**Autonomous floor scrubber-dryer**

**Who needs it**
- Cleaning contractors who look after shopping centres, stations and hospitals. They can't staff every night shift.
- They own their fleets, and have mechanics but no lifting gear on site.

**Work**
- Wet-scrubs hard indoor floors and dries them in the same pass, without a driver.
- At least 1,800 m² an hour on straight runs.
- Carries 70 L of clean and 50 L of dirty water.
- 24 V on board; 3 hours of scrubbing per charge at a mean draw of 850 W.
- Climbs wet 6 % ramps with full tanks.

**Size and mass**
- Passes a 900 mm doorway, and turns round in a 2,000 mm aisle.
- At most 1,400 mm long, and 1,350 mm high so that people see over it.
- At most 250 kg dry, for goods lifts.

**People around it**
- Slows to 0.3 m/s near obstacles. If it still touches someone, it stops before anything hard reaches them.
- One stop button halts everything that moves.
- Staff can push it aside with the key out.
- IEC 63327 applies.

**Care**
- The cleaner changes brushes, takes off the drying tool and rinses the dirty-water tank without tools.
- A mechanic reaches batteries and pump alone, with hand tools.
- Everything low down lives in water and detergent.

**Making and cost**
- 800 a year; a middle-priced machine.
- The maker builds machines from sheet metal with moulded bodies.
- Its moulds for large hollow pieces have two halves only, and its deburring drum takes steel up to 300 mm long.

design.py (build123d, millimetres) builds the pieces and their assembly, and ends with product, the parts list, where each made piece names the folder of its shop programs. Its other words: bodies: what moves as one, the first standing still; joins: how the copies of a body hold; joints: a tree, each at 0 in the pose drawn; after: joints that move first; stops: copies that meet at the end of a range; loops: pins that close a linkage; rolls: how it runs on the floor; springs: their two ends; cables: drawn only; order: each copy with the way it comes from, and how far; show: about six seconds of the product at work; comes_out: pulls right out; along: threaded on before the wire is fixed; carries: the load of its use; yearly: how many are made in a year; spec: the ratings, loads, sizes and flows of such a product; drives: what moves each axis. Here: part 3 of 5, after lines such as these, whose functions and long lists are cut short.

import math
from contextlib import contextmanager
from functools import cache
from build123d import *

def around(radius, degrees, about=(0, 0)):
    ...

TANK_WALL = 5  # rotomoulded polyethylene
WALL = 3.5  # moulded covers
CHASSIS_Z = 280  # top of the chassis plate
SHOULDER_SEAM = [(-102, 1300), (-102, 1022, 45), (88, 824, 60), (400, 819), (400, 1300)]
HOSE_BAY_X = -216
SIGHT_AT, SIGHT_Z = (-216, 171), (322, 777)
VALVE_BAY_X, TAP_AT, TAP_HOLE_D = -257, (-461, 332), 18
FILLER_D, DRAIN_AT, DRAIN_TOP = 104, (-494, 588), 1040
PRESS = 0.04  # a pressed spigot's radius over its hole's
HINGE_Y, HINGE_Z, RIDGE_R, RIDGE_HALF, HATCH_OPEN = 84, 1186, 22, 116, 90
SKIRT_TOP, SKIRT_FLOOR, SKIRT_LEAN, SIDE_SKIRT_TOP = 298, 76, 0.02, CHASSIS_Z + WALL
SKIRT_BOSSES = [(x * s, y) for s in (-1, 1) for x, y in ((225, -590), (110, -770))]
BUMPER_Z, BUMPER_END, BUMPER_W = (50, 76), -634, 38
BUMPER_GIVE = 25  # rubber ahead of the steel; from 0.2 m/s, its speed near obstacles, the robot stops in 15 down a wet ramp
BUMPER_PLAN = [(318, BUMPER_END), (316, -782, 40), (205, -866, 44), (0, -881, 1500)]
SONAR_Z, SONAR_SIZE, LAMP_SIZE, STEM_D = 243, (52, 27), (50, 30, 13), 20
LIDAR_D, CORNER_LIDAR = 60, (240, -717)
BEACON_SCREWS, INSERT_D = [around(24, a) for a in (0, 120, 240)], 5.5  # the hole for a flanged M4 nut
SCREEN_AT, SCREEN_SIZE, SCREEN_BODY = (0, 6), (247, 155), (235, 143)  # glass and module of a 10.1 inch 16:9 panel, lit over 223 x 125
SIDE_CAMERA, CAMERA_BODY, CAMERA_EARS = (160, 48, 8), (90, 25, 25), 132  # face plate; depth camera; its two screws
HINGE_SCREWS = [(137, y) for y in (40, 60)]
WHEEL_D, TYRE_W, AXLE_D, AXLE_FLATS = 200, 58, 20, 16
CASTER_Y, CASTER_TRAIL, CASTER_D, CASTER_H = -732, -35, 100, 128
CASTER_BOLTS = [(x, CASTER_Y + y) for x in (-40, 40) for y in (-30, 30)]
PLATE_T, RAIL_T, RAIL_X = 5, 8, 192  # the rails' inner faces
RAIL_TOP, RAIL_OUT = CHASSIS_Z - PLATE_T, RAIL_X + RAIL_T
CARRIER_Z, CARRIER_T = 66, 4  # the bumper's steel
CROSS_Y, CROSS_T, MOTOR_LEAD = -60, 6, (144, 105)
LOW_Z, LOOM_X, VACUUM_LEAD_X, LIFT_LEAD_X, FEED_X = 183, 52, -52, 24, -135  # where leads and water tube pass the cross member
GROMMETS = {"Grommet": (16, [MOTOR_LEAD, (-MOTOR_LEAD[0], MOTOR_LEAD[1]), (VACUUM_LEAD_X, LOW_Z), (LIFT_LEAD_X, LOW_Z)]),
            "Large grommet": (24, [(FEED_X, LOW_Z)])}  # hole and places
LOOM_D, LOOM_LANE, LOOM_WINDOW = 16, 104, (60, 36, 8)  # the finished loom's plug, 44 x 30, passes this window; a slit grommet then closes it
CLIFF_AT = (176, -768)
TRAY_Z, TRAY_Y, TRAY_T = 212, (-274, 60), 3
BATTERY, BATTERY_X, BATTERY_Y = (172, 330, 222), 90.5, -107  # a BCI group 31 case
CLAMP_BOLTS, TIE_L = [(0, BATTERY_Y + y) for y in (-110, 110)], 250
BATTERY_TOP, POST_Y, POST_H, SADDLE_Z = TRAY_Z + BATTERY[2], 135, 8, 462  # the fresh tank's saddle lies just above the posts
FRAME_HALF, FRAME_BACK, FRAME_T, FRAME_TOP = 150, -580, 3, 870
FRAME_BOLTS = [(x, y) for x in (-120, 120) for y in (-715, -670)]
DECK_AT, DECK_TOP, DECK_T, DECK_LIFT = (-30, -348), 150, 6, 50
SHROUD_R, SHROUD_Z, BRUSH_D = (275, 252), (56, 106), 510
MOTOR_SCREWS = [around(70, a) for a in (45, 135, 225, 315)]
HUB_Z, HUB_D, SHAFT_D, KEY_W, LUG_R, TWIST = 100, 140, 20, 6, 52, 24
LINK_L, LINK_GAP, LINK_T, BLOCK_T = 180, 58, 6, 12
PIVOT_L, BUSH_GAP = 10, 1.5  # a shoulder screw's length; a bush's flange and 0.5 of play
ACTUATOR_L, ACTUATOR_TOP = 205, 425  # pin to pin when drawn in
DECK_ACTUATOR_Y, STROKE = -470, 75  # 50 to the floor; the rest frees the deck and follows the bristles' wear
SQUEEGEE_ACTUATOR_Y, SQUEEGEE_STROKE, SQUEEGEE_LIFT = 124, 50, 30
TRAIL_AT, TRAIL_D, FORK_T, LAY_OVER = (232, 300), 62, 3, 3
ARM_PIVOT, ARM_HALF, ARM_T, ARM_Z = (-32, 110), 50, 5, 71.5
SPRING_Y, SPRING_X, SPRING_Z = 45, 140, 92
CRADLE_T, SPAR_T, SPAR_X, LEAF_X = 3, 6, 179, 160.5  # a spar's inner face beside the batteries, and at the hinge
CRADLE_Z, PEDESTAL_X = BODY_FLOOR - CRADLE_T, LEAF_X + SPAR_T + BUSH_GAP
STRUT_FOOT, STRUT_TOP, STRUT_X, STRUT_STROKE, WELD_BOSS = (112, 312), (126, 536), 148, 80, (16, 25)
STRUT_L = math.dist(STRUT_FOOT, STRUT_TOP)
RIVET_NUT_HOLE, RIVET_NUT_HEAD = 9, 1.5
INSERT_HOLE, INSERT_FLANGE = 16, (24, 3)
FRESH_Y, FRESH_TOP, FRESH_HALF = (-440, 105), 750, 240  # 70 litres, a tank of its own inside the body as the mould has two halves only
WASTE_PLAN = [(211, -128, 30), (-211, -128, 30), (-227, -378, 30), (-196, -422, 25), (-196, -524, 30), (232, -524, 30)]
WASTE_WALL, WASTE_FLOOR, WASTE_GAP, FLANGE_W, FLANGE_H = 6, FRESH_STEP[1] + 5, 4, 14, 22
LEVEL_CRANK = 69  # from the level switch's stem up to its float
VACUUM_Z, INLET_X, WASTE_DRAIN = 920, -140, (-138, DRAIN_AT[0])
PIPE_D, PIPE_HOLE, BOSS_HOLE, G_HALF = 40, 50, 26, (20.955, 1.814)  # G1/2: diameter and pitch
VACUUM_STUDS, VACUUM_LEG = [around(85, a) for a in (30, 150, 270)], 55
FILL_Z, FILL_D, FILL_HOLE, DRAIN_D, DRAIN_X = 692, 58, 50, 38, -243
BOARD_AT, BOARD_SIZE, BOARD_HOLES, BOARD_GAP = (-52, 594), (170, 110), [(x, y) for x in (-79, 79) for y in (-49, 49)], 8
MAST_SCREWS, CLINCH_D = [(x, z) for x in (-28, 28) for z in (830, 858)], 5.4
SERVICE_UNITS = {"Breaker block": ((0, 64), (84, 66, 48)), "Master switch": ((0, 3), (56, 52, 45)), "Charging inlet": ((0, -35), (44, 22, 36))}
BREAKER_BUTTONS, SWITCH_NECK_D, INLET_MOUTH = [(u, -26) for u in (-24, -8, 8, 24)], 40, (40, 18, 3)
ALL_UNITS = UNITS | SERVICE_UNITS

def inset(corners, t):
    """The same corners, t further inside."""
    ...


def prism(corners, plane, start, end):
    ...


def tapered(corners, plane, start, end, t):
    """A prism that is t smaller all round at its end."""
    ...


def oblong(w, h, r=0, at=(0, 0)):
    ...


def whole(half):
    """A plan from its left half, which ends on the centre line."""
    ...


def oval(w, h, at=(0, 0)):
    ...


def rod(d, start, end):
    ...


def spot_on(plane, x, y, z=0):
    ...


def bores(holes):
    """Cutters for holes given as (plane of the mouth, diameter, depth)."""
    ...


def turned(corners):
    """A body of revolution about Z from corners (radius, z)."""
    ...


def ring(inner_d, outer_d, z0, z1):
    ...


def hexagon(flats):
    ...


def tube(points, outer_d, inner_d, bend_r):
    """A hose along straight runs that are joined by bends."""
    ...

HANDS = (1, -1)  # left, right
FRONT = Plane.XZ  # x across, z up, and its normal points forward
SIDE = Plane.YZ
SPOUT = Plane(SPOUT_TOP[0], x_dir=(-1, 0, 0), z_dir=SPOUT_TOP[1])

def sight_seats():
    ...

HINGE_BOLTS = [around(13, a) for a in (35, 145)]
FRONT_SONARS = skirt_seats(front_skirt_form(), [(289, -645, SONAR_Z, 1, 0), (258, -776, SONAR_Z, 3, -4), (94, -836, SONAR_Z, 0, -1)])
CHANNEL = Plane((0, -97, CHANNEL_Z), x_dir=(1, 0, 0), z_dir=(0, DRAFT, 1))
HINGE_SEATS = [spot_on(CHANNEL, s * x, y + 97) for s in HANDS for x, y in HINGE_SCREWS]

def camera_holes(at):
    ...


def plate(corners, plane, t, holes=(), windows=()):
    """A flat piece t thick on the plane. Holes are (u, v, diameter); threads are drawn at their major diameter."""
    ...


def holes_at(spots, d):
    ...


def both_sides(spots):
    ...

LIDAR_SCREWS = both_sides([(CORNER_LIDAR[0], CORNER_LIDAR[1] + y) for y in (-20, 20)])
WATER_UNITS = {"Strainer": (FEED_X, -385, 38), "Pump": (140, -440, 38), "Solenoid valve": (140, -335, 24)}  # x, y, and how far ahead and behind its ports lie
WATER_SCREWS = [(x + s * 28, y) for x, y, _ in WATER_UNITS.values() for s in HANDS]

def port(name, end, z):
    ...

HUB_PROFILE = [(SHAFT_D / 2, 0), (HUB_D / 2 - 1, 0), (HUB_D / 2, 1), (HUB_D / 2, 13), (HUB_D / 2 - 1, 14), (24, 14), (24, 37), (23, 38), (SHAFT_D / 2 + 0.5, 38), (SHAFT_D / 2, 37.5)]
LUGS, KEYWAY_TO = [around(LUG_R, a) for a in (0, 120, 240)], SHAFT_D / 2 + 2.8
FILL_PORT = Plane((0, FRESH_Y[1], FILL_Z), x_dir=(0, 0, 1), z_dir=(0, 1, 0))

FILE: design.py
def make_control_board():
    return plate(oblong(*BOARD_SIZE, 3), Plane.XY, 1.6, holes_at(BOARD_HOLES, 3.2))


# ---------------------------------------------------------------- Bought parts
def joined(*solids, less=()):
    with BuildPart() as part:
        for solid in solids:
            add(solid)
        for cutter in less:
            add(cutter, mode=Mode.SUBTRACT)
    return part.part


def post(d, z0, z1, at=(0, 0)):
    return rod(d, (*at, z0), (*at, z1))


def snap_stem(d, length):
    """Goes through a cover's hole of that diameter; two sprung wings open behind the wall."""
    r, tip = d / 2, -WALL - 0.25
    wings = [prism([(s * (r - 2.6), -length), (s * (r - 1.4), -length), (s * (r + 0.6), tip), (s * (r - 0.4), tip), (s * (r - 2.1), 2 - length), (s * (r - 2.6), 2 - length)], SIDE, -2.5, 2.5)
             for s in HANDS]
    return [post(d - 0.3, 0.5 - WALL, 0), post(d - 4.4, -length, 2 - length), post(d - 6, -length, 0), *wings]


def block(w, h, z0, z1, r=0, at=(0, 0)):
    return prism(oblong(w, h, r, at), Plane.XY, z0, z1)


CAP_HEADS = {3: (5.5, 2.5), 4: (7, 3), 5: (8.5, 4), 6: (10, 5), 8: (13, 6)}  # ISO 4762: head, key
NUTS = {5: (8, 6.2), 6: (10, 7), 8: (13, 9.5)}  # ISO 7040: flats, height
WASHERS = {6: 1.6, 8: 2}  # ISO 7093: thickness
TANK_WASHER = (35, 1.5)
SHOULDER_SCREWS = {8: (13, 5.5, 11, 2.6), 10: (16, 7, 13, 2.8)}  # ISO 7379: head, its height, thread's length, neck's length


def make_screw(d, length):
    head, key = CAP_HEADS[d]
    return joined(turned([(0, -length), (d / 2, -length), (d / 2, 0), (head / 2, 0), (head / 2, d, d / 10), (0, d)]), less=[prism(hexagon(key), Plane.XY, d / 2, d)])


def make_button_screw(d, length):
    head, high = 1.9 * d, 0.55 * d  # ISO 7380
    return joined(turned([(0, -length), (d / 2, -length), (d / 2, 0), (head / 2, 0), (head / 2, 0.08 * d), (0.38 * d, high), (0, high)]),
                  less=[prism(hexagon(0.6 * d), Plane.XY, 0.15 * d, high)])


def make_tapping_screw(d, length):
    head, high = 1.9 * d, 0.8 * d
    return joined(turned([(0, -length), (0.1 * d, -length), (d / 2, 0.8 * d - length), (d / 2, 0), (head / 2, 0), (head / 2, high, high / 2), (0, high)]),
                  less=[block(d, d / 5, high / 2, high), block(d / 5, d, high / 2, high)])


def make_shoulder_screw(d, length):
    head, high, tip, neck = SHOULDER_SCREWS[d]
    return joined(post(head, 0, high), post(d - 0.03, -length, 0), post(0.77 * (d - 2), -length - neck, -length), post(d - 2, -length - tip, -length - neck),
                  less=[prism(hexagon(d / 2), Plane.XY, 0.4 * high, high)])


def make_nut(d, flats, height):
    return joined(prism(hexagon(flats), Plane.XY, 0, height), less=[post(d, -1, height + 1)])


def make_lock_nut(d):
    flats, height = NUTS[d]
    return joined(prism(hexagon(flats), Plane.XY, 0, 0.75 * height), post(0.92 * flats, 0, height), less=[post(d, -1, height + 1)])


def make_stud(length):
    return joined(post(8, -length, 0))


def make_washer(d):
    return joined(ring(d + 0.4, 3 * d, 0, WASHERS[d]))


def make_tank_washer():
    return joined(ring(6.4, TANK_WASHER[0], 0, TANK_WASHER[1]))


def make_rivet_nut():
    """As set, with its collar folded behind the wall."""
    r, back, length = RIVET_NUT_HOLE / 2 - 0.02, -TANK_WALL, 13.7
    body = turned([(0, -length), (r - 0.4, -length), (r, 0.4 - length), (r, back - 1.6), (6.1, back - 1.2), (6.1, back), (r, back), (r, 0), (6.5, 0), (6.5, RIVET_NUT_HEAD), (0, RIVET_NUT_HEAD)])
    return joined(body, less=[post(7.2, -7.2, 2), post(6, -length, 0)])


def make_tank_insert():
    """A polyethylene plug round a blind brass thread; its spigot centres it, and its flange melts onto the wall."""
    r, (flange_d, high) = INSERT_HOLE / 2, INSERT_FLANGE
    return joined(turned([(0, -22), (r - 1, -22), (r, -21), (r, 0), (flange_d / 2, 0), (flange_d / 2, high), (3, high), (3, -18), (0, -18)]))


def make_weld_boss():
    r, length = WELD_BOSS[0] / 2, WELD_BOSS[1]
    return joined(turned([(4, 0), (r, 0), (r, 1 - length), (r - 1, -length), (4, -length)]))


def strut_eye(z):
    """An eye about X, and the cutter for its bore."""
    return rod(18, (-4.5, 0, z), (4.5, 0, z)), rod(10.1, (-10, 0, z), (10, 0, z))


def make_tilt_damper():
    eye, bore = strut_eye(0)
    return joined(eye, post(8, -18, 0), post(22, -STRUT_STROKE - 54, -16), less=[bore, post(15.1, -STRUT_STROKE - 44, -34), post(8.1, -STRUT_STROKE - 55, -34)])


def make_tilt_damper_rod():
    eye, bore = strut_eye(-STRUT_L)
    return joined(eye, post(8, -STRUT_L, -40), post(15, -49, -39), less=[bore])


def make_insert_nut():
    return joined(ring(4, 8, 0, 1.5), ring(4, INSERT_D + 2 * PRESS, -2.9, 0))


def make_clinch_nut():
    return joined(ring(4, 7.9, 0, 2), ring(4, CLINCH_D, -0.9, 0))


def make_grommet(name):
    d = GROMMETS[name][0]
    return joined(ring(d - 6, d + 6, 0, 2), ring(d - 6, d + 0.6, -CROSS_T - 1, 0))


def make_loom_grommet():
    window = oblong(*LOOM_WINDOW)
    return joined(prism(inset(window, -4), Plane.XY, 0, 2), prism(inset(window, -0.3), Plane.XY, -CROSS_T - 1, 0),
                  less=[post(LOOM_D, -CROSS_T - 2, 3), block(0.5, 30, -CROSS_T - 2, 3, at=(0, -15))])


def make_cover_grommet():
    return joined(turned([(4, 2), (8, 2), (8, 0), (6, 0), (6, -FRAME_T), (6.8, -FRAME_T), (5.8, -FRAME_T - 2), (4, -FRAME_T - 2)]))


def make_ball_stud():
    return joined(turned([(0, -12), (0.5, -12), (2.1, -9), (2.1, 0), (4.2, 0), (4.2, 10), (4.9, 11, 1), (4.9, 14, 3), (2, 17), (0, 17)]), prism(hexagon(12), Plane.XY, 0, 3))


SLEEVES = {"Body sleeve": (6.4, 10, CRADLE_T - RIVET_NUT_HEAD), "Tank sleeve": (6.4, 10, SHOULDER_SEAM[0][0] - WASTE_PLAN[0][1] - INSERT_FLANGE[1]),
           "Roller sleeve": (6.4, 10, 12), "Axle sleeve": (6.4, 10, 24), "Cradle foot": (9, 18, CRADLE_Z - CHASSIS_Z)}  # bore, outside, length


def make_sleeve(name):
    bore, d, length = SLEEVES[name]
    return joined(ring(bore, d, 0, length))


def make_slide_washer():
    return joined(ring(10.5, 20, 0, 2))


def make_bush():
    r, seat_r = 10.05 / 2, (12 + PRESS) / 2
    return joined(turned([(r + 0.3, 0), (9, 0), (9, 1), (seat_r, 1), (seat_r, 6.2), (seat_r - 0.3, 7), (r + 0.3, 7), (r, 6.7), (r, 0.3)]))


# Hub motor: z runs outward from the rail's face
TYRE_Z = 8
BEARINGS_Z = (7, 66)


def make_wheel_axle():
    flats = [block(10, 30, -32, 0, at=(s * (AXLE_FLATS / 2 + 5), 0)) for s in HANDS]
    shaft = turned([(0, -30), (AXLE_D / 2 - 1, -30), (AXLE_D / 2, -29), (AXLE_D / 2, 78), (0, 78)])
    return joined(shaft, post(28, 0, BEARINGS_Z[0]), less=[*flats, post(9, -31, 30), rod(8, (0, 0, 24), (0, 15, 24))])


def make_wheel_stator():
    slots = [rod(7, (*around(62, a), 20), (*around(62, a), 56)) for a in range(0, 360, 20)]
    return joined(ring(90, 144, 22, 52), ring(AXLE_D, 92, 32, 42), less=slots)


def make_wheel_brake():
    return joined(ring(AXLE_D, 78, 42, 62))


def make_wheel_rotor():
    return joined(turned([(21, BEARINGS_Z[0]), (27, BEARINGS_Z[0]), (27, TYRE_Z), (86, TYRE_Z), (86, TYRE_Z + TYRE_W), (77, TYRE_Z + TYRE_W), (77, 53), (73, 53),
                          (73, 21), (77, 21), (77, 14), (27, 14), (27, 19), (21, 19)]))


def make_wheel_cover():
    z = TYRE_Z + TYRE_W
    dish = turned([(21, z), (27, z), (27, z + 6), (64, z + 6), (68, z), (88, z), (88, z + 2), (73, z + 2), (70, z + 10, 2), (33, z + 12, 2), (31, z + 22, 2), (0, z + 22), (0, z + 16), (21, z + 16)])
    ribs = [prism([(30, z + 9), (69, z + 9), (69, z + 11), (30, z + 15)], Plane((0, 0, 0), (*around(1, a), 0), (*around(1, a - 90), 0)), -1, 1) for a in range(30, 390, 60)]
    sockets = [post(5, z + 0.5, z + 3, around(80, a)) for a in range(0, 360, 45)] + [post(4, z + 19, z + 23, around(18, a)) for a in (45, 135)]
    return joined(dish, *ribs, less=sockets)


def make_tyre():
    return joined(turned([(86, TYRE_Z), (WHEEL_D / 2, TYRE_Z, 5), (WHEEL_D / 2, TYRE_Z + TYRE_W, 5), (86, TYRE_Z + TYRE_W)]))


def make_inner_ring():
    return joined(ring(20, 27, 0, 12))  # bearing 6004


def make_outer_ring():
    return joined(ring(27.2, 42, 0, 12))


def make_caster_top():
    return joined(block(100, 85, -4, 0, 8), post(66, -10, -4), post(16, -24, -10), post(26, -26, -22.1),
                  less=[post(9, -5, 1, (x, y - CASTER_Y)) for x, y in CASTER_BOLTS])


def make_caster_fork():
    y, z = CASTER_TRAIL, CASTER_D / 2 - CASTER_H
    web = prism([(-34, -18), (34, -18), (34, -34, 6), (y + 12, z - 16, 12), (y - 18, z - 10, 12)], SIDE, -5, 5)
    ends = [prism(hexagon(17), SIDE.shift_origin((0, y, z)), s * 22.2, s * 29) for s in HANDS]
    return joined(post(70, -22, -10.1), web, rod(12, (-23, y, z), (23, y, z)), *ends, less=[post(16.1, -23, 0), post(28, -27, -22)])


def make_caster_wheel():
    r = CASTER_D / 2
    return joined(turned([(6.05, 5.2), (14, 5.2), (14, 7), (r, 7, 4), (r, 29, 4), (r - 13, 29), (r - 16, 22), (6.05, 22)]))


def actuator_case(stroke):
    gearbox = block(38, 71, -52, -14, 16, (0, 17.5))
    return joined(block(20, 18, -14, 9), gearbox, post(32, -175, -52), post(34, -128, -52, (0, 36)),
                  less=[block(8.4, 30, -13, 10), rod(8.05, (-11, 0, 0), (11, 0, 0)), post(25.2, -70 - stroke, -60), post(20.1, -176, -60)])


def make_deck_actuator():
    return actuator_case(STROKE)

def make_squeegee_actuator():
    return actuator_case(SQUEEGEE_STROKE)


def make_actuator_rod():
    z = -ACTUATOR_L
    return joined(post(25, -70, -60), post(20, z - 9, -60), less=[rod(8.05, (-11, 0, z), (11, 0, z))])


def make_brush_motor():
    body = turned([(0, -9), (35, -9), (35, 0), (82, 0), (82, 10), (55, 10), (55, 92), (57, 92), (57, 236), (54, 238), (54, 262, 8), (0, 262)])
    return joined(body, less=[post(SHAFT_D + 0.1, -10, 56), *(post(9, -1, 11, spot) for spot in MOTOR_SCREWS)])


def make_brush_shaft():
    end, collar = HUB_Z - DECK_TOP + 0.5, HUB_Z - DECK_TOP + HUB_PROFILE[-2][1]
    key = block(6, KEY_W - 0.03, end + 3, collar - 3, at=(KEYWAY_TO - 3.3, 0))
    return joined(post(SHAFT_D - 0.02, end, 55), post(26, collar, -9.2), key, less=[post(8, end - 1, end + 24)])


def make_brush():
    """The water is flung under the lip of its groove, and leaves through eight holes at the groove's outer wall, inside the bristles."""
    r = BRUSH_D / 2
    disc = turned([(30, 0), (86, 0), (88, -12), (119, -12), (118, -6), (107, -3), (107, 0), (r - 15, 0, 3), (r - 15, -18), (r, -50), (125, -50), (128, -18), (70, -18), (70, -9.5), (30, -9.5)])
    tufts = [prism(oblong(150, 3, at=(190, 0)), Plane((0, 0, 0), (*around(1, a), 0), (0, 0, 1)), -51, -19) for a in range(0, 360, 15)]
    keyholes = [post(16.6, -10, 1, around(LUG_R, a - TWIST)) for a in (0, 120, 240)]
    with BuildPart() as part:
        add(disc)
        add([*tufts, *keyholes, *(post(10, -19, -7, around(115, a)) for a in range(0, 360, 45))], mode=Mode.SUBTRACT)
        with BuildSketch(Plane.XY.offset(1)):  # twist lock: the hub turns anticlockwise, which drives its lugs to the slots' blind ends
            for a in (0, 120, 240):
                SlotArc(Edge.make_circle(LUG_R, start_angle=a - TWIST, end_angle=a), 10.2)
        extrude(amount=-11, mode=Mode.SUBTRACT)
    return part.part


def make_trail_wheel():
    r = TRAIL_D / 2
    return joined(turned([(5.05, -11.8), (9, -11.8), (11, -8), (r - 10, -8), (r - 8, -11), (r, -11, 4), (r, 11, 4), (r - 8, 11), (r - 10, 8), (11, 8), (9, 11.8), (5.05, 11.8)]))


def make_star_knob():
    return joined(post(24, 0, 24), block(64, 18, 20, 38, 7), block(18, 64, 20, 38, 7), post(36, 20, 40), less=[post(8, -1, 18)])


def make_roller_knob():
    flutes = [post(8, 20, 37, around(18, a)) for a in range(0, 360, 60)]
    return joined(turned([(0, -20), (3, -20), (3, 0), (7, 0), (7, 22), (16, 24), (16, 35, 2), (0, 35)]), less=flutes)


SPRING_L, SPRING_FREE, SPRING_D, SPRING_WIRE = SPRING_X - ARM_HALF - 2.5, 66, 16, 2


def make_centring_spring():
    return joined(ring(SPRING_D - 2 * SPRING_WIRE, SPRING_D, 0, SPRING_L))


def make_battery():
    w, l, h = BATTERY
    return joined(block(w - 4, l - 4, 0, h - 24, 6), block(w, l, h - 24, h, 6), *(post(18, h, h + POST_H, (0, s * POST_Y)) for s in HANDS),
                  less=[post(8, h + POST_H - 13, h + POST_H + 1, (0, s * POST_Y)) for s in HANDS])


def make_cable_lug():
    return joined(post(17, 0, 3), block(14, 9, 0, 3, at=(9, 0)), rod(10, (12, 0, 2), (28, 0, 2)), less=[post(8.4, -1, 4)])


def make_battery_fuse():
    return joined(post(20, 0, 3), block(14, 18, 0, 3, at=(9, 0)), block(34, 22, -6, 12, 2, (29, 0)), less=[post(8.4, -1, 4)])


def make_bumper():
    plan = [(BUMPER_PLAN[0][0], BUMPER_END + 100), *BUMPER_PLAN[1:]]
    with BuildPart() as part:
        add(prism(whole(BUMPER_PLAN), Plane.XY, *BUMPER_Z))
        fillet(part.edges().filter_by(Axis.Z, reverse=True).filter_by(lambda e: e.center().Y < BUMPER_END - 1), 8)
        add(prism(inset(whole(plan), BUMPER_W), Plane.XY, 0, 100), mode=Mode.SUBTRACT)
        add(prism(inset(whole(plan), BUMPER_GIVE - 0.3), Plane.XY, CARRIER_Z - CARRIER_T, CARRIER_Z), mode=Mode.SUBTRACT)
    return part.part


def make_cliff_sensor():
    return joined(post(34, -24, 0), post(12, 0, 14), less=[post(22, -25, -22)])


def lidar(height):
    r = LIDAR_D / 2
    return joined(turned([(0, 0), (r, 0), (r, height - 24), (r - 1.5, height - 23), (r - 1.5, height - 8), (r, height - 7), (r, height, 2), (0, height)]),
                  less=[post(3, -1, 6, (s * 20, 0)) for s in HANDS])


def make_corner_lidar():
    return lidar(47)


def make_top_lidar():
    return lidar(31)


def make_sonar():
    w, h = SONAR_SIZE
    return joined(prism(oval(w, h), Plane.XY, 0, 2.5), *snap_stem(STEM_D, 14), less=[ring(17, 19, 2, 3).translate((s * (w - h) / 2, 0, 0)) for s in HANDS])


def make_indicator():
    return joined(tapered(oblong(*LAMP_SIZE), Plane.XY, 0, 3, 1), *snap_stem(STEM_D, 14))


def make_depth_camera():
    w, h, depth = CAMERA_BODY
    return joined(prism(oval(w, h), Plane.XY, 0, depth), less=[*(post(3, -1, 5, (s * 22.5, 0)) for s in HANDS), *(post(9, depth - 1, depth + 1, (x, 0)) for x in (-28, -8, 28))])


def make_mono_camera():
    return joined(block(32, 24, 0, CAMERA_BODY[2], 3), post(12, 0, CAMERA_BODY[2] + 6), less=[*(post(3, -1, 5, (s * 12, 0)) for s in HANDS), post(5, 30, 32)])


def make_side_camera():
    w, h, _ = CAMERA_BODY
    return joined(block(*SIDE_CAMERA[:2], 0, 3, SIDE_CAMERA[2]), prism(oval(w, h), Plane.XY, -20, 0),
                  less=[prism(oval(w - 8, h - 5), Plane.XY, 1.5, 4), *(post(4.5, -1, 4, (s * CAMERA_EARS / 2, 0)) for s in HANDS), *(post(3, 1, 4, (s * 53, 0)) for s in HANDS)])


def make_led_strip(length):
    return joined(block(length, 6, -2, 0))


def make_beacon_base():
    return joined(post(22, -14, 0), turned([(0, 0), (42, 0), (42, 4), (37, 8), (32 + PRESS, 8), (32 + PRESS, 14), (0, 14)]), less=[post(4.5, -1, 15, p) for p in BEACON_SCREWS])


def make_beacon_lens():
    return joined(turned([(32, 8), (35, 8), (34.5, 41, 6), (0, 41), (0, 38), (32, 38, 3)]))


def make_touch_screen():
    return joined(block(*SCREEN_SIZE, 0, 2, 4), block(*SCREEN_BODY, -22, 0, 2))


def panel_switch(*head):
    return joined(post(22, -38, 0), *head)  # for a 22.3 panel hole


def make_stop_button():
    return panel_switch(post(29, 0, 10), turned([(0, 10), (19, 10), (19, 22, 6), (0, 24)]))


def make_key_switch():
    return panel_switch(post(28, 0, 8), block(2.5, 8, 8, 16), block(4, 22, 14, 34, 1))


def make_speed_dial():
    return panel_switch(post(40, 0, 3), turned([(0, 3), (17, 3), (16, 26, 2), (0, 26)]))


def make_push_button():
    return panel_switch(post(28, 0, 3), post(21, 3, 6))


def make_grip_switch():
    return joined(tapered(oblong(26, 84, 8), Plane.XY, 0, 22, 3), post(12, -12, 0))


def make_hinge_post():
    foot = Plane((0, 0, CHANNEL.intersect(Axis((0, HINGE_Y, 0), (0, 0, 1))).Z - HINGE_Z), (1, 0, 0), CHANNEL.z_dir)
    stop_z = 15 * math.cos(math.radians(HATCH_OPEN)) - 3
    screws = [foot.to_local_coords(at.origin - Vector(at.origin.X, HINGE_Y, HINGE_Z)) for at in HINGE_SEATS[:2]]
    return joined(prism(oblong(24, 72, 3, (0, -18)), foot, 0, 4), prism([(-18, -45), (18, -45), (18, stop_z), (-18, stop_z)], SIDE, -12, 12), rod(16, (-12, 0, 0), (12, 0, 0)),
                  less=[rod(10.05, (-13, 0, 0), (13, 0, 0)), *(block(26, 2, -19, -15, at=(0, s * 18)) for s in HANDS), *bores([(spot_on(foot, 0, s.Y, 4), 5.5, 5) for s in screws])])


def make_hinge_spindle():
    length = HINGE_SCREWS[0][0] + 12 - RIDGE_HALF
    return joined(rod(2 * RIDGE_R - 2, (0, 0, 0), (4, 0, 0)), rod(10, (4, 0, 0), (length, 0, 0)), rod(6, (4, 0, 15), (length, 0, 15)),
                  less=[rod(5.5, (-1, *spot), (5, *spot)) for spot in HINGE_BOLTS])


def make_hinge_cover():
    """Clips into the grooves of the hinge's post."""
    hood = lambda r, z: [(-r, z), (r, z), (r, r, r), (-r, r, r)]
    barbs = [prism([(s * 19, -15.1), (s * 17.5, -15.1), (s * 18.6, -19), (s * 19, -19)], SIDE, -8, 8) for s in HANDS]
    cover = prism(hood(20.1, -20), SIDE, -13, 14).cut(prism(hood(18.5, -21), SIDE, -14, 12.2))
    return joined(cover, *barbs)


def eared(name, *front, less=()):
    """A boxed electrical unit with two mounting ears; front: what stands out through its panel."""
    w, h, depth = ALL_UNITS[name][1]
    return joined(block(w + 24, min(h, 24) - 2, 0, 2.5, 4), block(w, h, 0, depth, 3), *front, less=[*less, *(post(4.5, -1, 3, (s * (w / 2 + 6), 0)) for s in HANDS)])


def make_unit(name):
    """With cooling fins and two terminal strips."""
    w, h, depth = ALL_UNITS[name][1]
    fins = [block(3, h - 30, depth - 5, depth + 1, at=(x, 0)) for x in range(12 - w // 2, w // 2 - 8, 9)]
    terminals = [block(w - 8, 10, depth - 10, depth + 1, at=(0, s * (h / 2 - 5))) for s in HANDS]
    return eared(name, *(post(10, -12, 0, p) for p in BREAKER_BUTTONS if name == "Breaker block"), less=[*fins, *terminals])


def make_master_switch():
    w, h, depth = SERVICE_UNITS["Master switch"][1]
    studs = [block(w - 8, 10, depth - 10, depth + 1, at=(0, s * (h / 2 - 5))) for s in HANDS]
    return eared("Master switch", post(SWITCH_NECK_D, -7, 0), block(10, SWITCH_NECK_D - 2, -23, -7, 4), less=studs)


def make_charging_inlet():
    return eared("Charging inlet", block(*INLET_MOUTH[:2], -8, 0, INLET_MOUTH[2]), less=[block(14, 12, -9, 16, 1, (s * 9, 0)) for s in HANDS])


def make_board_standoff():
    return joined(prism(hexagon(5.5), Plane.XY, 0, BOARD_GAP), post(3, -6, 0), less=[post(3, 2, BOARD_GAP + 1)])


PORT_H = TAP_AT[1] - CHASSIS_Z


def water_unit(name, *body, ways=(1, 1)):
    """Stands on two screws; its ports ahead and behind are push-in elbows for 12 mm tube, which point up (1) or down (-1)."""
    reach = WATER_UNITS[name][2]
    elbows = [(s * reach, PORT_H - 9 * way, PORT_H + 6 * way, PORT_H + 24 * way) for s, way in zip((-1, 1), ways)]
    return joined(block(72, 26, 0, 3, 4), *body, rod(14, (0, -reach, PORT_H), (0, reach, PORT_H)), *(post(17, heel, mouth, (0, y)) for y, heel, _, mouth in elbows),
                  less=[rod(8, (0, -reach, PORT_H), (0, reach, PORT_H)), *(post(9, 2 * PORT_H - stop, stop, (0, y)) for y, _, stop, _ in elbows),
                        *(post(12.1, stop, mouth, (0, y)) for y, _, stop, mouth in elbows), *(post(5.5, -1, 4, (s * 28, 0)) for s in HANDS)])


def make_strainer():
    return water_unit("Strainer", post(42, 3, 68), post(34, -62, 3), ways=(1, -1))  # its bowl hangs through the chassis, and unscrews from below


def make_pump():
    return water_unit("Pump", block(42, 44, 3, 72, 6), post(40, 72, 144))


def make_solenoid_valve():
    return water_unit("Solenoid valve", block(30, 26, 3, 66, 4), block(36, 28, 66, 102, 4))


BOSS_H = 8
TAP = Plane((0, 0, FRESH_Y[0] - TAP_AT[0]), x_dir=(0, 1, 0), z_dir=(1, 0, 0))  # across the spindle


def along_tap(d, start, end, r=0):
    return rod(d, TAP.from_local_coords((r, 0, start)), TAP.from_local_coords((r, 0, end)))


def make_tank_boss():
    return joined(ring(G_HALF[0], 34, 0, BOSS_H), ring(G_HALF[0], BOSS_HOLE - 0.1, -TANK_WALL, 0))


def make_tap():
    with BuildPart() as part:
        add([post(G_HALF[0], BOSS_H - 11, BOSS_H), prism(hexagon(27), Plane.XY, BOSS_H, 50), along_tap(18, -18, 0), rod(17, (0, 0, 40), (34, 0, 40))])
        add([post(8, -4, 44), rod(8, (0, 0, 40), (35, 0, 40)), rod(12.1, (16, 0, 40), (35, 0, 40)), along_tap(14.06, -9.05, 7.05), along_tap(8.06, -19, 0)], mode=Mode.SUBTRACT)
        with BuildSketch(TAP.offset(7)):  # the ends of this slot stop the quarter turn
            SlotArc(Edge.make_circle(4.5, start_angle=0.4, end_angle=89.6), 3.1)
        extrude(amount=3.2, mode=Mode.SUBTRACT)
    return part.part


def tap_shaft(d):
    return along_tap(d, -31, -19).cut(block(14, 10, 0, 50, at=(-26, d / 2 + 4)))


def make_tap_spindle():
    return joined(along_tap(14, -9, 7), along_tap(8, -19, -9), tap_shaft(8), along_tap(3, 7, 10, 4.5), less=[post(8, 0, 40)])


def make_tap_knob():
    return joined(along_tap(14, -47, -20), along_tap(22, -51, -47), prism(oval(7, 34), TAP, -60, -48), less=[tap_shaft(8 - 2 * PRESS)])


def barb(d, z):
    return [(d / 2 - 0.5, z), (d / 2 + 0.3, z + 9), (d / 2 - 0.5, z + 15), (d / 2 - 2, z + 15)]


def make_hose_tail():
    return joined(turned([(3, -TANK_WALL), (6, -TANK_WALL), (6, 0), (12, 0), (12, 3), *barb(10, 3)]))  # spigot and flange melt onto the wall


def make_fill_tail():
    r = FILL_HOLE / 2
    return joined(turned([(r - 3, -TANK_WALL), (r, -TANK_WALL), (r, 0), (r + 8, 0), (r + 8, 3), (r, 3), (r, 27), (r - 1.5, 31), (r - 3, 31)]))


def make_drain_plug():
    return joined(post(G_HALF[0], -11, 0), post(26, 0, 3), prism(hexagon(19), Plane.XY, 3, 20))


def make_water_nozzle():
    return joined(turned([(4, -12), (6, -12), (6, 0), (10, 0), (10, 22), (6.05, 22), (6.05, 4), (4, 4)]))  # takes 12 mm tube, as the valve does


def make_float_switch():
    return joined(prism(hexagon(24), Plane.XY, 0, 8), post(G_HALF[0], -11, 0), post(6, -24, -11), post(16, -62, -22))


def make_level_switch():
    """Fitted from inside; its cranked stem carries the float up to the full level."""
    return joined(post(12, -8, 10), post(24, -12, -8), post(8, -44, -12), rod(8, (0, 0, -40), (0, LEVEL_CRANK + 21, -40)),
                  rod(24, (0, LEVEL_CRANK - 11, -40), (0, LEVEL_CRANK + 11, -40)))


def make_sealing_ring():
    return joined(ring(12, 24, -8, 0.5 - WASTE_WALL))  # 2.5 thick, squeezed to 2


def make_sight_elbow():
    y = (Vector(*SIGHT_AT, SIGHT_Z[0]) - sight_seats()[0].origin).length
    tail = turned([(3, -12), *((r, -z) for r, z in barb(10, 12))])  # beyond its nut, for a 10 mm hose
    return joined(post(12, -12, 0), tail, post(24, 0, y + 13), rod(22, (0, 0, y), (0, 22, y)), less=[post(6, -13, y + 5), rod(18, (0, 8, y), (0, 23, y)), rod(7, (0, 0, y), (0, 9, y))])


def make_sight_tube():
    return joined(ring(14, 18 + 2 * PRESS, 8, SIGHT_Z[1] - SIGHT_Z[0] - 8))


def make_vacuum_motor():
    fan = turned([(21, 6), (72.5, 6, 5), (72.5, 70), (45, 72), (45, 120), (40, 122), (40, 165, 6), (0, 165), (0, 30), (21, 30)])
    return joined(fan, rod(40, (-50, 0, 48), (-50, -92, 48)), *(post(16, INSERT_FLANGE[1], VACUUM_LEG, p) for p in VACUUM_STUDS),
                  *(rod(10, (p[0] * 0.8, p[1] * 0.8, 46), (*p, 46)) for p in VACUUM_STUDS),
                  less=[rod(34, (-50, 0, 48), (-50, -93, 48)), post(130, 28, 50), *(post(6.6, 0, VACUUM_LEG + 1, p) for p in VACUUM_STUDS)])


def make_inlet_ring():
    return joined(ring(70, 130, 0, 8))  # squeezed to 6


RISER = [(0, 0, 26), (0, 0, -70), (0, 222, -70), (0, 222, -142), (0, 177, -142)]  # its crest lies above the full level, so nothing runs back
SOCKET_R = PIPE_D / 2 - PRESS


def make_pipe_collar():
    """Spin-welded to the tank, with the riser fused into it: no seal lies under water, and the riser can't rock or turn."""
    bore, r = PIPE_D / 2, PIPE_HOLE / 2
    return joined(turned([(bore + 1, -24), (r - 1, -24), (r, -23), (r, 0), (r + 8, 0), (r + 8, 3), (bore, 3), (bore, -23)]))


def make_riser_pipe():
    return joined(tube(RISER, PIPE_D, 35, 35))


def hanging_cage(depth, slots):
    """Hangs under a riser's mouth."""
    cage = turned([(SOCKET_R, 10), (23, 10), (23, 0), (38, -4), (38, -depth, 6), (0, -depth), (0, 2 - depth), (36, 2 - depth, 4), (36, -6), (17, -3), (17, 0), (SOCKET_R, 0)])
    return joined(cage, less=[prism(oblong(90, 40 / slots), Plane((0, 0, 0), (*around(1, a), 0), (0, 0, 1)), 12 - depth, -12) for a in range(0, 180, 180 // slots)])


def make_float_cage():
    return hanging_cage(74, 6)  # the ball inside floats up and shuts the riser


def make_debris_basket():
    return hanging_cage(130, 12)


def make_drain_tail():
    return joined(turned([(13, -WASTE_WALL), (15.95, -WASTE_WALL), (15.95, 0), (22, 0), (22, 3), (16.8, 3), (16.8, 24), (15.5, 28), (13, 28)]))


def make_fill_hose():
    corner = SPOUT.offset(-(SPOUT.origin.Z - FILL_Z) * math.sqrt(2)).origin
    return joined(tube([tuple(SPOUT.offset(-34).origin), tuple(corner), tuple(FILL_PORT.offset(6).origin)], FILL_D, 47.4, 60))  # stretched over neck and tail


def make_drain_hose():
    (y, z), r = DRAIN_AT, DRAIN_D / 2
    bend = tube([(*WASTE_DRAIN, WASTE_FLOOR - 6), (*WASTE_DRAIN, z - 6), (DRAIN_X, y, z - 6), (DRAIN_X, y, 660)], DRAIN_D, 32, 48)
    folds = [corner for z in range(660, 868, 8) for corner in ((r, z), (r, z + 3), (r - 2, z + 4), (r - 2, z + 7))]
    end = turned([(16, 660), *folds, (r + 3, 868), (r + 3, 892), (r - 1, 894), (r - 1, 975), (r + 3, 977), (r + 3, DRAIN_TOP), (16, DRAIN_TOP)])
    return joined(bend, end.translate((DRAIN_X, y, 0)))


def make_drain_cap():
    strap = prism(oval(100, 70, (8, -31)), SIDE, -7, 7).cut(prism(oval(92, 62, (8, -31)), SIDE, -8, 8), block(30, 80, -80, 10, at=(0, -18)))
    return joined(post(48, 0, 5), post(33.6, -10, 0), strap, ring(DRAIN_D - 1.6, 50, -69, -65))  # its collar lies under the hose's cuff


def make_hose_clamp(d):
    """A band with its ear pinched shut."""
    ear = (d / 2 + 2, 0)
    return joined(ring(d, d + 1.4, 0, 9), block(6, 9, 0, 9, 1.5, ear), less=[post(d, -1, 10), block(4.6, 7.6, -1, 10, 0.8, ear)])


def make_hose_clip():
    reach = HOSE_BAY_X - DRAIN_X - RIVET_NUT_HEAD
    return joined(prism([(-23, 0), (23, 0), (23, reach + 9, 3), (-23, reach + 9, 3)], Plane((0, 0, 0), (1, 0, 0), (0, -1, 0)), -11, 11),
                  less=[rod(DRAIN_D - 2, (0, -12, reach), (0, 12, reach)), post(6.6, -1, 20), post(12.5, 3.5, 20)])


# ---------------------------------------------------------------- Pieces
GREY, BLACK, DARK, BLUE = "#b6b6bb plastic", "#0e0e10 plastic", "#2b2b2e plastic", "#1f7fc4 plastic"
PIECES = {}


def made(material, finish, *names):
    PIECES.update({name: {"folder": name.lower().replace(" ", "_"), "material": material, "finish": finish} for name in names})


def bought(name, sold_as, material, finish, grams, *threads):
    PIECES[name] = {"bought": sold_as, "material": material, "finish": finish, "grams": grams, **({"threads": list(threads)} if threads else {})}


def thread(male, d, z0, z1, at=(0, 0), pitch=None):
    return {"male": male, "d": d, "pitch": pitch or {3: 0.5, 4: 0.7, 6: 1, 8: 1.25, 12: 1}[d], "from": [*at, z0], "to": [*at, z1]}


made("HDPE", GREY, "Main body", "Filler neck")
made("HDPE", "#4a4b4f plastic", "Fresh tank", "Waste tank")
made("ABS", GREY, "Front skirt", "Left skirt", "Right skirt", "Rear skirt", "Shoulder housing", "Left pod", "Right pod", "Beacon shelf", "Console back", "Screw cup")
made("PC-ABS", BLACK, "Fascia", "Lidar hood")
made("PC-ABS", DARK, "Console bezel")
made("PP", "#17171a plastic", "Shroud", "Splash ring")
made("PP", GREY, "Front cover", "Hatch")
made("TPU", "#17171a plastic", "Filler cap")
made("TPU", "#a3a3a6 plastic", "Wall roller")
made("TPU", "#3b3b3d plastic", "Service flap")
made("acrylic", "#f2e418 plastic", "Light strip", "Eye strip")
made("mild steel S235", "black paint", "Chassis plate", "Rail", "Cross member", "Caster plate", "Bumper carrier", "Link block", "Arm hanger", "Actuator post", "Battery tray",
     "Battery clamp", "Deck plate", "Deck tower", "Deck lug", "Deck link", "Link tube", "Squeegee arm", "Arm lug", "Squeegee yoke", "Frame foot", "Front frame",
     "Cradle plate", "Left spar", "Right spar", "Pedestal")
made("mild steel S235", "zinc steel", "Camera mast", "Mast rib", "Service panel", "Console bracket", "Shoulder angle", "Console plate", "Hinge plate")
made("stainless steel 304", "stainless steel", "Squeegee beam", "Rear rib", "Front rib", "Rear strap", "Front strap", "Hose stub", "Wheel fork", "Centring spring")
made("rubber NR", "#a9a9ab rubber", "Rear blade", "Front blade")
made("foam", "black rubber", "Hatch gasket")
made("aluminium 6061-T6", "aluminium", "Brush hub")
made("FR4", "green", "Control board")
PIECES["Tied link"] = PIECES["Deck link"]

HUB_MOTOR = "servo hub motor 200 mm, 24 V 350 W, 20 Nm rated, 45 Nm peak, 150 kg, with encoder and spring brake"
bought("Wheel axle", HUB_MOTOR, "steel", "steel", 240, thread(True, AXLE_D, -RAIL_T + 1, -30, pitch=1.5))
bought("Wheel stator", HUB_MOTOR, "steel", "copper", 2500)
bought("Wheel brake", HUB_MOTOR, "steel", "blackened steel", 620)
bought("Wheel rotor", HUB_MOTOR, "steel", "steel", 2600)
bought("Wheel cover", HUB_MOTOR, "aluminium", "chrome", 480)
bought("Tyre", HUB_MOTOR, "polyurethane", "#77777a rubber", 560)
bought("Bearing inner ring", HUB_MOTOR, "steel", "steel", 25)
bought("Bearing outer ring", HUB_MOTOR, "steel", "steel", 44)
bought("Axle nut", "nylon-insert lock nut M20 x 1.5, DIN 985", "steel", "zinc steel", 62, thread(False, AXLE_D, 0, 14, pitch=1.5))
CASTER = "twin-wheel swivel castor 100 mm, polyurethane, top plate 100 x 85, 200 kg"
bought("Caster top", CASTER, "steel", "zinc steel", 430)
bought("Caster fork", CASTER, "steel", "blackened steel", 680)
bought("Caster wheel", CASTER, "polyurethane", "#626265 rubber", 260)
bought("Deck actuator", f"electric linear actuator 24 V 40 W, 750 N, 10 mm/s, stroke {STROKE}, self-locking, end switches", "aluminium", DARK, 760)
bought("Deck actuator rod", PIECES["Deck actuator"]["bought"], "stainless steel", "steel", 190)
bought("Squeegee actuator", f"electric linear actuator 24 V 40 W, 750 N, 10 mm/s, stroke {SQUEEGEE_STROKE}, self-locking, end switches", "aluminium", DARK, 760)
bought("Squeegee actuator rod", PIECES["Squeegee actuator"]["bought"], "stainless steel", "steel", 190)
bought("Brush motor", "planetary gear motor 24 V 560 W, 20:1, 160 rpm, 27 Nm, flange 164, keyed shaft 20", "steel", "black paint", 10500)
bought("Brush shaft", PIECES["Brush motor"]["bought"], "steel", "steel", 260, thread(False, 8, HUB_Z - DECK_TOP + 0.5, HUB_Z - DECK_TOP + 24.5))
bought("Brush", "disc scrub brush 510 mm, nylon bristles, three-lug twist lock with a spring catch", "PP", "#1c1c1e plastic", 3000)
bought("Trail wheel", "wheel 62 x 22, bore 10, polyurethane on nylon", "PA6", "#9a9a9d plastic", 70)
bought("Star knob", "four-lobe knob 64 with a tapped bush M8", "PA6", BLUE, 50, thread(False, 8, 0, 16))
bought("Roller knob", "fluted knob 32 with a stud M6 x 20", "PA6", BLACK, 18, thread(True, 6, 0, -20))
bought("Knob stud", "stud M8 x 25, A2", "stainless steel 304", "stainless steel", 9, thread(True, 8, 0, -25))
bought("Battery", "lithium iron phosphate (LiFePO4) battery 12.8 V 150 Ah, group 31, M8 terminals, for use in series, with a 150 A BMS: protection, balancing and thermistor",
       "ABS", "#232326 plastic", 15000, *(thread(False, 8, BATTERY[2] + POST_H, BATTERY[2] + POST_H - 12, (0, s * POST_Y)) for s in HANDS))
bought("Battery fuse", "bolt-on battery terminal fuse 150 A, 58 V", "PA6", "#b3201c plastic", 45)
bought("Master switch", "battery master switch 24 V 200 A, with shrouded studs", "PA6", "#b3201c plastic", 260)
bought("Cable lug", "crimp lug 25 mm2 for M8", "copper", "tin", 11)
bought("Bumper", "rubber safety edge with switch strip, normally closed, formed to the nose", "rubber EPDM", "#262628 rubber", 950)
bought("Cliff sensor", "infrared cliff sensor 12 V 0.3 W, M12 stem", "ABS", BLACK, 35, thread(True, 12, 0, 14))
bought("Corner lidar", "single-line lidar 12 V 3 W, 270 degrees", "PC", BLACK, 170, *(thread(False, 3, 0, 6, (s * 20, 0)) for s in HANDS))
bought("Top lidar", "low single-line lidar 12 V 2 W", "PC", BLACK, 120, *(thread(False, 3, 0, 6, (s * 20, 0)) for s in HANDS))
bought("Sonar", "twin ultrasonic sensor 12 V 0.2 W, snap-in", "PA6", "#222224 plastic", 22)
bought("Indicator", "LED turn indicator 12 V 1 W, snap-in", "PC", "white plastic", 16)
bought("Depth camera", "stereo depth camera, USB 5 V 2 W", "aluminium", "#1a1a1c plastic", 72, *(thread(False, 3, 0, 5, (s * 22.5, 0)) for s in HANDS))
bought("Mono camera", "colour camera module, USB 5 V 1 W", "aluminium", "#b9b9bd plastic", 35, *(thread(False, 3, 0, 5, (s * 12, 0)) for s in HANDS))
bought("Side camera", "panel-mount depth camera, USB 5 V 2 W", "PC", "#303032 plastic", 95)
bought("Long LED strip", "LED strip 12 V 3 W, 236 mm", "FR4", "white plastic", 6)
bought("Short LED strip", "LED strip 12 V 1 W, 78 mm", "FR4", "white plastic", 2)
bought("Charging inlet", "charging inlet 24 V 50 A with a pilot contact that the charger's plug opens, panel mount", "PA6", "#3b3b3d plastic", 90)
bought("Beacon base", "LED beacon 12 V 3 W, for three M4 screws", "PA6", BLACK, 70)
bought("Beacon lens", "push-on beacon lens 70 mm, amber", "PC", "#ffc21a plastic", 30)
bought("Touch screen", "touch screen 10.1 inch, 12 V 6 W", "glass", "#3a3a3c plastic", 620)
for name, sold_as, finish in (("Stop button", "emergency stop button 22 mm, twist release, 2 NC", "#d0202a plastic"), ("Key switch", "key switch 22 mm, 24 V 3 A", "chrome"),
                              ("Speed dial", "speed potentiometer 22 mm with knob, 5 V", "chrome"), ("Push button", "push button 22 mm, 24 V 3 A", "aluminium")):
    bought(name, sold_as, "PA6", finish, 50, thread(True, 22, 0, -14, pitch=1.5))
bought("Grip switch", "drive trigger switch 24 V 1 A, M12 stem", "PA6", BLACK, 40, thread(True, 12, 0, -12))
for name, d, pitch, height in (("Panel nut", 22, 1.5, 4), ("Sensor nut", 12, 1, 4)):
    bought(name, f"panel nut M{d} x {pitch}", "brass", "nickel", 6, thread(False, d, 0, height, pitch=pitch))
bought("Hinge post", f"torque hinge 9 Nm with a stop at {HATCH_OPEN} degrees", "zinc", "#a9a9ad paint", 190)
bought("Hinge cover", "clip-on cover for a torque hinge", "PP", GREY, 6)
bought("Hinge spindle", PIECES["Hinge post"]["bought"], "stainless steel", "#a9a9ad paint", 70)
for name, sold_as, finish, grams in (("Wheel drive", "dual servo drive 24 V, 2 x 30 A, CANopen, with brake outputs, brake release, torque-off and forward-limit inputs", "blackened steel", 600),
                                     ("Motor drive", "dual dc motor drive 24 V, 2 x 60 A, current sensing", "aluminium", 520),
                                     ("Contactor", "contactor 24 V coil, 150 A, with a second pole of 10 A", DARK, 420),
                                     ("Breaker block", "shrouded distribution block with breakers 125 A, 50 A, 20 A and 5 A and a negative bus", DARK, 380),
                                     ("Battery guard", "load switch 24 V 65 A with key input and cut-off at 24.0 V after 10 s, 1 mA at rest", "#3a4a66 plastic", 200),
                                     ("Reserve battery", "LiFePO4 reserve battery 25.6 V 1.5 Ah, 5 A, with charger, a straight-through output and a backed-up one", DARK, 430),
                                     ("Loom socket", "keyed 48-pole connector with USB inserts, panel socket and plug", DARK, 110),
                                     ("Converter", "dc-dc converter 24 V to 12 V, 15 A", "aluminium", 300),
                                     ("Computer", "fanless navigation computer 12 V 35 W with inertial unit, Wi-Fi and 4G", "blackened steel", 1500)):
    bought(name, sold_as, "aluminium", finish, grams)
bought("Board standoff", "hexagon standoff M3 x 8, male to female", "brass", "brass", 2, thread(True, 3, 0, -6), thread(False, 3, 2, BOARD_GAP))
bought("Strainer", "in-line water strainer, 12 mm push-in elbows", "PP", "#c9d3d6 plastic", 140)
bought("Pump", "diaphragm metering pump 24 V 20 W, 12 mm push-in elbows", "PP", DARK, 620)
bought("Solenoid valve", "water solenoid valve 24 V 6 W, normally closed, 12 mm push-in elbows", "PA6", "#3a4a66 plastic", 210)
bought("Tap", "angle tap G1/2, quarter turn, with a 12 mm push-in outlet", "brass", "nickel", 190, thread(True, G_HALF[0], BOSS_H, BOSS_H - 11, pitch=G_HALF[1]))
bought("Tap spindle", PIECES["Tap"]["bought"], "brass", "chrome", 22)
bought("Tap knob", "push-on wing knob for an 8 mm flatted shaft, with spring clip", "PA6", DARK, 9)
bought("Tank boss", "spin-weld boss G1/2, polyethylene", "HDPE", DARK, 6, thread(False, G_HALF[0], BOSS_H, -TANK_WALL, pitch=G_HALF[1]))
bought("Hose tail", "spin-weld hose barb 10 mm, polyethylene", "HDPE", DARK, 3)
bought("Fill tail", "spin-weld hose spigot 50 mm, polyethylene", "HDPE", DARK, 20)
bought("Tank insert", "flanged spin-weld plug with a blind brass insert M6, polyethylene", "HDPE", DARK, 9, thread(False, 6, INSERT_FLANGE[1], -18))
bought("Drain plug", "screw plug G1/2 with hexagon head", "PP", DARK, 10, thread(True, G_HALF[0], 0, -11, pitch=G_HALF[1]))
bought("Drain tail", "spin-weld hose barb 32 mm, polyethylene", "HDPE", DARK, 14)
bought("Water nozzle", "bulkhead push-in fitting for 12 mm tube, M12 stem", "brass", "nickel", 16, thread(True, 12, 0, -12))
bought("Float switch", "side-entry float switch 24 V 0.5 A, G1/2", "PP", "white plastic", 25, thread(True, G_HALF[0], 0, -11, pitch=G_HALF[1]))
bought("Level switch", "cranked float switch 24 V 0.5 A, M12 stem, with sealing ring", "PP", "white plastic", 22, thread(True, 12, -4, 10))
bought("Sealing ring", PIECES["Level switch"]["bought"], "rubber EPDM", "black rubber", 1)
bought("Sight elbow", "push-in elbow 18 mm, M12 stem with a 10 mm hose barb", "brass", "chrome", 45, thread(True, 12, 0, -12))
bought("Sight tube", "PVC tube 18 x 14", "PVC", "#5c5e62 plastic", 60)
bought("Vacuum motor", "tangential bypass vacuum motor 24 V 350 W, 11.8 kPa", "steel", "#8d9094 paint", 2300)
bought("Inlet ring", "self-adhesive foam gasket 130 x 70 x 8", "foam", "black rubber", 12)
bought("Riser pipe", "polyethylene standpipe 40 mm with elbow and return bend", "HDPE", "#8b8d90 plastic", 125)
bought("Pipe collar", "spin-weld fusion socket for a 40 mm pipe, polyethylene", "HDPE", DARK, 22)
bought("Float cage", "float shut-off cage with ball and foam filter, 40 mm", "PP", BLACK, 90)
bought("Debris basket", "push-on stainless mesh debris basket, 40 mm", "stainless steel", "stainless steel", 110)
bought("Fill hose", "rubber filler hose for a 50 mm spigot", "rubber EPDM", "black rubber", 160)
bought("Drain hose", "corrugated drain hose 38 mm with cuff", "rubber EPDM", "#3d3d40 rubber", 330)
bought("Drain cap", "tethered drain hose cap 32 mm", "TPE", BLUE, 22)
for name, d in (("Fill hose clamp", FILL_D), ("Drain hose clamp", DRAIN_D)):
    bought(name, f"ear clip for a {d} mm hose, band 9 x 0.7", "stainless steel", "stainless steel", d // 6 + 1)
    PIECES[name]["flexible"] = True
bought("Hose clip", "pipe clip 36 mm", "PP", GREY, 14)
bought("Rivet nut", "blind rivet nut M6, flat head, sheet 3-5.5, steel, knurled", "steel", "zinc steel", 5, thread(False, 6, -7.2, -13.7))
PIECES["Rivet nut"]["set"] = True
bought("Weld boss", "round weld boss M8, 16 x 25", "steel", "black paint", 30, thread(False, 8, 0, -WELD_BOSS[1]))
bought("Tilt damper", f"hydraulic damper 8/22, damped both ways, 1500 N at 10 mm/s, 1800 N at most, stroke {STRUT_STROKE}, 300 extended, eyes 10", "steel", "black paint", 210)

bought("Tilt damper rod", PIECES["Tilt damper"]["bought"], "steel", "steel", 85)
bought("Insert nut", "flanged press-in nut M4 for plastics, knurled", "brass", "brass", 1, thread(False, 4, 1.5, -2.9))
bought("Ball stud", "ball stud 10 mm with a 4.2 tapping thread", "steel", "zinc steel", 9, thread(True, 4.2, 0, -12, pitch=-1.4))
bought("Cover grommet", "rubber socket for a 10 mm ball stud, 12 mm hole", "rubber EPDM", "black rubber", 1)
for name, (d, _) in GROMMETS.items():
    bought(name, f"rubber cable bush for a {d} mm hole", "rubber EPDM", "black rubber", d // 8)
bought("Loom grommet", f"slit rubber grommet for a {LOOM_WINDOW[0]} x {LOOM_WINDOW[1]} cut-out and one {LOOM_D} mm cable", "rubber EPDM", "black rubber", 22)
for name, (bore, d, length) in SLEEVES.items():
    material = "steel" if name == "Cradle foot" else "stainless steel"
    bought(name, f"spacer sleeve {bore} x {d} x {length:g}", material, material, round(0.006 * (d * d - bore * bore) * length, 1))
bought("Tank washer", f"mudguard washer 6.4 x {TANK_WASHER[0]} x {TANK_WASHER[1]}", "steel", "zinc steel", 11)
bought("Slide washer", "nylon washer 10.5 x 20 x 2", "PA6", "white plastic", 0.5)
bought("Bush", "polymer flange bearing, bore 10, seat 12, length 7", "PA6", "#cfc27a plastic", 1)
PIECES.update({"Tie rod": {"bought": f"ROD M8x{TIE_L}"}, "Weld nut": {"bought": "ISO4032 M8"}, "Clinch nut": {"bought": "CLINCH M4"}})
for d, thickness in WASHERS.items():
    bought(f"Washer M{d}", f"wide washer {d}.4 x {3 * d} x {thickness}", "steel", "zinc steel", round(0.048 * d * d * thickness, 1))
for d in NUTS:
    PIECES[f"Nut M{d}"] = {"bought": f"ISO7040 M{d}"}
for d, length in ((10, PIVOT_L), (8, 20), (8, 30)):
    tip, neck = SHOULDER_SCREWS[d][2:]
    bought(f"Shoulder screw {d}x{length}", f"shoulder screw ISO7379 {d} x {length}, M{d - 2}", "steel", "blackened steel", round(0.007 * d * d * (length + 18)),
           thread(True, d - 2, -length - neck, -length - tip))

# ---------------------------------------------------------------- Build sheet: where each copy stands, on which body, and how it goes in
# Screws in steel that have no lock nut go in with medium threadlocker, pipe threads with tape.
PLACES, BODIES, JOINS, STEPS, CARRIERS = {}, {"frame": []}, [], [[]], ["frame"]
UPPER = "upper body"
UP, DOWN, AHEAD, BEHIND, LEFT, RIGHT = (0, 0, 1), (0, 0, -1), (0, -1, 0), (0, 1, 0), (1, 0, 0), (-1, 0, 0)
HOME = Location()


def place(piece, at=HOME, body=None, join=None):
    PLACES.setdefault(piece, []).append(at.location if isinstance(at, Plane) else at)
    name = f"{piece}-{len(PLACES[piece])}"
    BODIES.setdefault(body or CARRIERS[-1], []).append(name)
    if join:
        JOINS.append([name, *join])
    return name


def step(names, way=None, travel=40, **words):
    STEPS[-1].append({"put": names, **({"from": [round(v, 6) for v in way], "travel": travel} if way else {}), **words})


def fit(piece, at=HOME, way=None, travel=40, body=None, join=None, **words):
    name = place(piece, at, body, join)
    step([name], way, travel, **words)
    return name


def push(piece, seats, travel=30, body=None, join=None):
    """Copies that go in against their seats' normals; those that come the same way share a step."""
    names, ways = [place(piece, at, body, join) for at in seats], {}
    for name, at in zip(names, seats):
        ways.setdefault(tuple(round(v, 6) for v in at.z_dir), []).append(name)
    for way, group in ways.items():
        step(group, way, travel)
    return names


def screws(kind, d, length, seats, body=None, reach=2):
    name = f"{kind} M{d}x{length}" if kind != "Tapping screw" else f"{kind} {d}x{length}"
    PIECES[name] = {"bought": {"Screw": f"ISO4762 M{d}x{length}", "Button screw": f"ISO7380 M{d}x{length}", "Tapping screw": f"TAPPING {d}x{length}"}[kind]}
    return push(name, seats, length + reach, body)


@contextmanager
def aside(group, way=None, travel=40, body=None, **words):
    STEPS.append([])
    CARRIERS.append(body or CARRIERS[-1])
    yield
    CARRIERS.pop()
    steps = STEPS.pop()
    STEPS[-1].append({"group": group, "steps": steps})
    step([f"@{group}"], way, travel, **words)


def pin(length, at, body):
    """A shoulder screw along X through a fork, with its washer and lock nut."""
    for piece, s, out, travel in ((f"Shoulder screw 8x{length}", 1, 0, length + 13), ("Washer M6", -1, 0, 13), ("Nut M6", -1, WASHERS[6], 12)):
        push(piece, [Plane(at.from_local_coords((s * (length / 2 + out), 0, 0)), z_dir=at.x_dir * s)], travel, body)


def wall_roller(at, body, carrier, knob=False):
    push("Roller sleeve", [at], 20, carrier)
    push("Wall roller", [at.offset(0.2)], 30, body)
    push("Washer M6", [top := at.offset(SLEEVES["Roller sleeve"][2])], 20, carrier)
    if knob:
        push("Roller knob", [top.offset(WASHERS[6])], 22, carrier)
    else:
        screws("Button screw", 6, 20, [top.offset(WASHERS[6])], carrier)


def side_camera(holder, at, way_out):
    """A camera on two flanged nuts, which go in from behind the wall."""
    for hole, _, _ in camera_holes(at):
        fit("Insert nut", hole.offset(-holder[1]).reverse(), join=(holder[0], "press"), path=[tuple(-4 * at.z_dir), way_out])
    push("Side camera", [at], 40)
    screws("Button screw", 4, 8, [hole.offset(3) for hole, _, _ in camera_holes(at)])


def facing(way, *spots):
    return [Plane(spot, z_dir=way) for spot in spots]


def level(way, z, spots):
    return facing(way, *((x, y, z) for x, y in spots))


def across(s, x, thickness):
    """Places a piece that is drawn from x = 0 so that it lies from x outward, on that hand."""
    return Pos(x if s > 0 else -x - thickness, 0, 0)


# Chassis weldment, MIG
with aside("chassis"):
    deck_plate = fit("Chassis plate")
    rails = [fit("Rail", across(s, RAIL_X, RAIL_T), DOWN, join=(deck_plate, "weld")) for s in HANDS]
    for s, rail in zip(HANDS, rails):
        fit("Link block", across(s, RAIL_X - BLOCK_T, BLOCK_T), (-s, 0, 0), join=(rail, "weld"))
    for piece, ahead, down in (("Battery tray", 0, 200), ("Cross member", 30, 140), ("Caster plate", 0, 90), ("Bumper carrier", 0, 30)):
        name = fit(piece, path=[[0, -ahead, 0]] * bool(ahead) + [[0, 0, -down]])
        JOINS += [[name, rail, "weld"] for rail in rails]
    push("Weld nut", level(DOWN, TRAY_Z - TRAY_T, CLAMP_BOLTS), 10, join=("Battery tray-1", "weld"))
    push("Weld nut", level(DOWN, RAIL_TOP, FRAME_BOLTS), 10, join=(deck_plate, "weld"))
    hangers = [fit("Arm hanger", across(s, ARM_HALF + BUSH_GAP, LINK_T), BEHIND, 240, join=("Cross member-1", "weld")) for s in HANDS]
    fit("Actuator post", Pos(0, DECK_ACTUATOR_Y, CHASSIS_Z), UP, join=(deck_plate, "weld"))
    fit("Actuator post", Pos(0, SQUEEGEE_ACTUATOR_Y, CHASSIS_Z) * Rot(0, 0, 180), UP, join=(deck_plate, "weld"))

# Caster and bumper
for name, (_, spots) in GROMMETS.items():
    push(name, facing(AHEAD, *((x, CROSS_Y, z) for x, z in spots)), 10, join=("Cross member-1", "press"))
push("Loom grommet", [spot_on(FRONT, LOOM_LANE, LOW_Z, -CROSS_Y)], 10, join=("Cross member-1", "press"))
push("Large grommet", facing(UP, port("Strainer", 1, CHASSIS_Z)), 10, join=(deck_plate, "press"))
CASTER_AXLE = (0, CASTER_Y + CASTER_TRAIL, CASTER_D / 2)
step([place("Caster top", Pos(0, CASTER_Y, CASTER_H)), place("Caster fork", Pos(0, CASTER_Y, CASTER_H), "caster fork"),
      *(place("Caster wheel", Plane(CASTER_AXLE, z_dir=(s, 0, 0)), "caster wheel") for s in HANDS)], DOWN, 130)
screws("Screw", 8, 12, level(DOWN, CASTER_H - 4, CASTER_BOLTS))
for x, y in both_sides([CLIFF_AT]):
    fit("Cliff sensor", Pos(x, y, CARRIER_Z - CARRIER_T), DOWN, 20)
    push("Sensor nut", level(UP, CARRIER_Z, [(x, y)]), 14)
fit("Bumper", way=AHEAD, travel=260, join=("Bumper carrier-1", "glue"))

# Lidars, batteries and water line
push("Corner lidar", [Plane((x, y, CHASSIS_Z), (0, 1, 0), UP) for x, y in both_sides([CORNER_LIDAR])], 60)
screws("Screw", 3, 10, level(DOWN, RAIL_TOP, LIDAR_SCREWS))
for s in HANDS:
    fit("Battery", Pos(s * BATTERY_X, BATTERY_Y, TRAY_Z), UP, 250)
fit("Battery clamp", way=UP)
push("Tie rod", level(UP, TRAY_Z - TRAY_T - 8 + TIE_L, CLAMP_BOLTS), TIE_L + 5)
push("Nut M8", level(UP, BATTERY_TOP + TRAY_T, CLAMP_BOLTS), 20)
POSTS = {piece: [Plane((s * BATTERY_X, BATTERY_Y + end * POST_Y, BATTERY_TOP + POST_H), way, UP) for s, end, way in posts]
         for piece, posts in (("Battery fuse", [(-1, -1, AHEAD)]), ("Cable lug", [(1, -1, AHEAD), (1, 1, RIGHT), (-1, 1, LEFT)]))}
for piece, seats in POSTS.items():
    push(piece, seats)
    screws("Screw", 8, 12, [at.offset(3) for at in seats])
for piece, (x, y, _) in WATER_UNITS.items():
    fit(piece, Pos(x, y, CHASSIS_Z), UP, 80)
screws("Button screw", 5, 10, level(UP, CHASSIS_Z + 3, WATER_SCREWS))

# Lift actuators: case and rod go in together
for name, y, turn, drawn_out in (("Deck actuator", DECK_ACTUATOR_Y, 0, 0), ("Squeegee actuator", SQUEEGEE_ACTUATOR_Y, 180, SQUEEGEE_LIFT)):
    at = Pos(0, y, ACTUATOR_TOP) * Rot(0, 0, turn)
    step([place(name, at, name.lower()), place(f"{name} rod", at * Pos(0, 0, -drawn_out), f"{name.lower()} rod")], DOWN, 420)
    pin(20, Plane((0, y, ACTUATOR_TOP)), name.lower())

# Front skirt
front_skirt = fit("Front skirt", way=UP, travel=260)
screws("Button screw", 5, 25, level(UP, SKIRT_TOP, SKIRT_BOSSES))
push("Sonar", FRONT_SONARS, join=(front_skirt, "snap"))
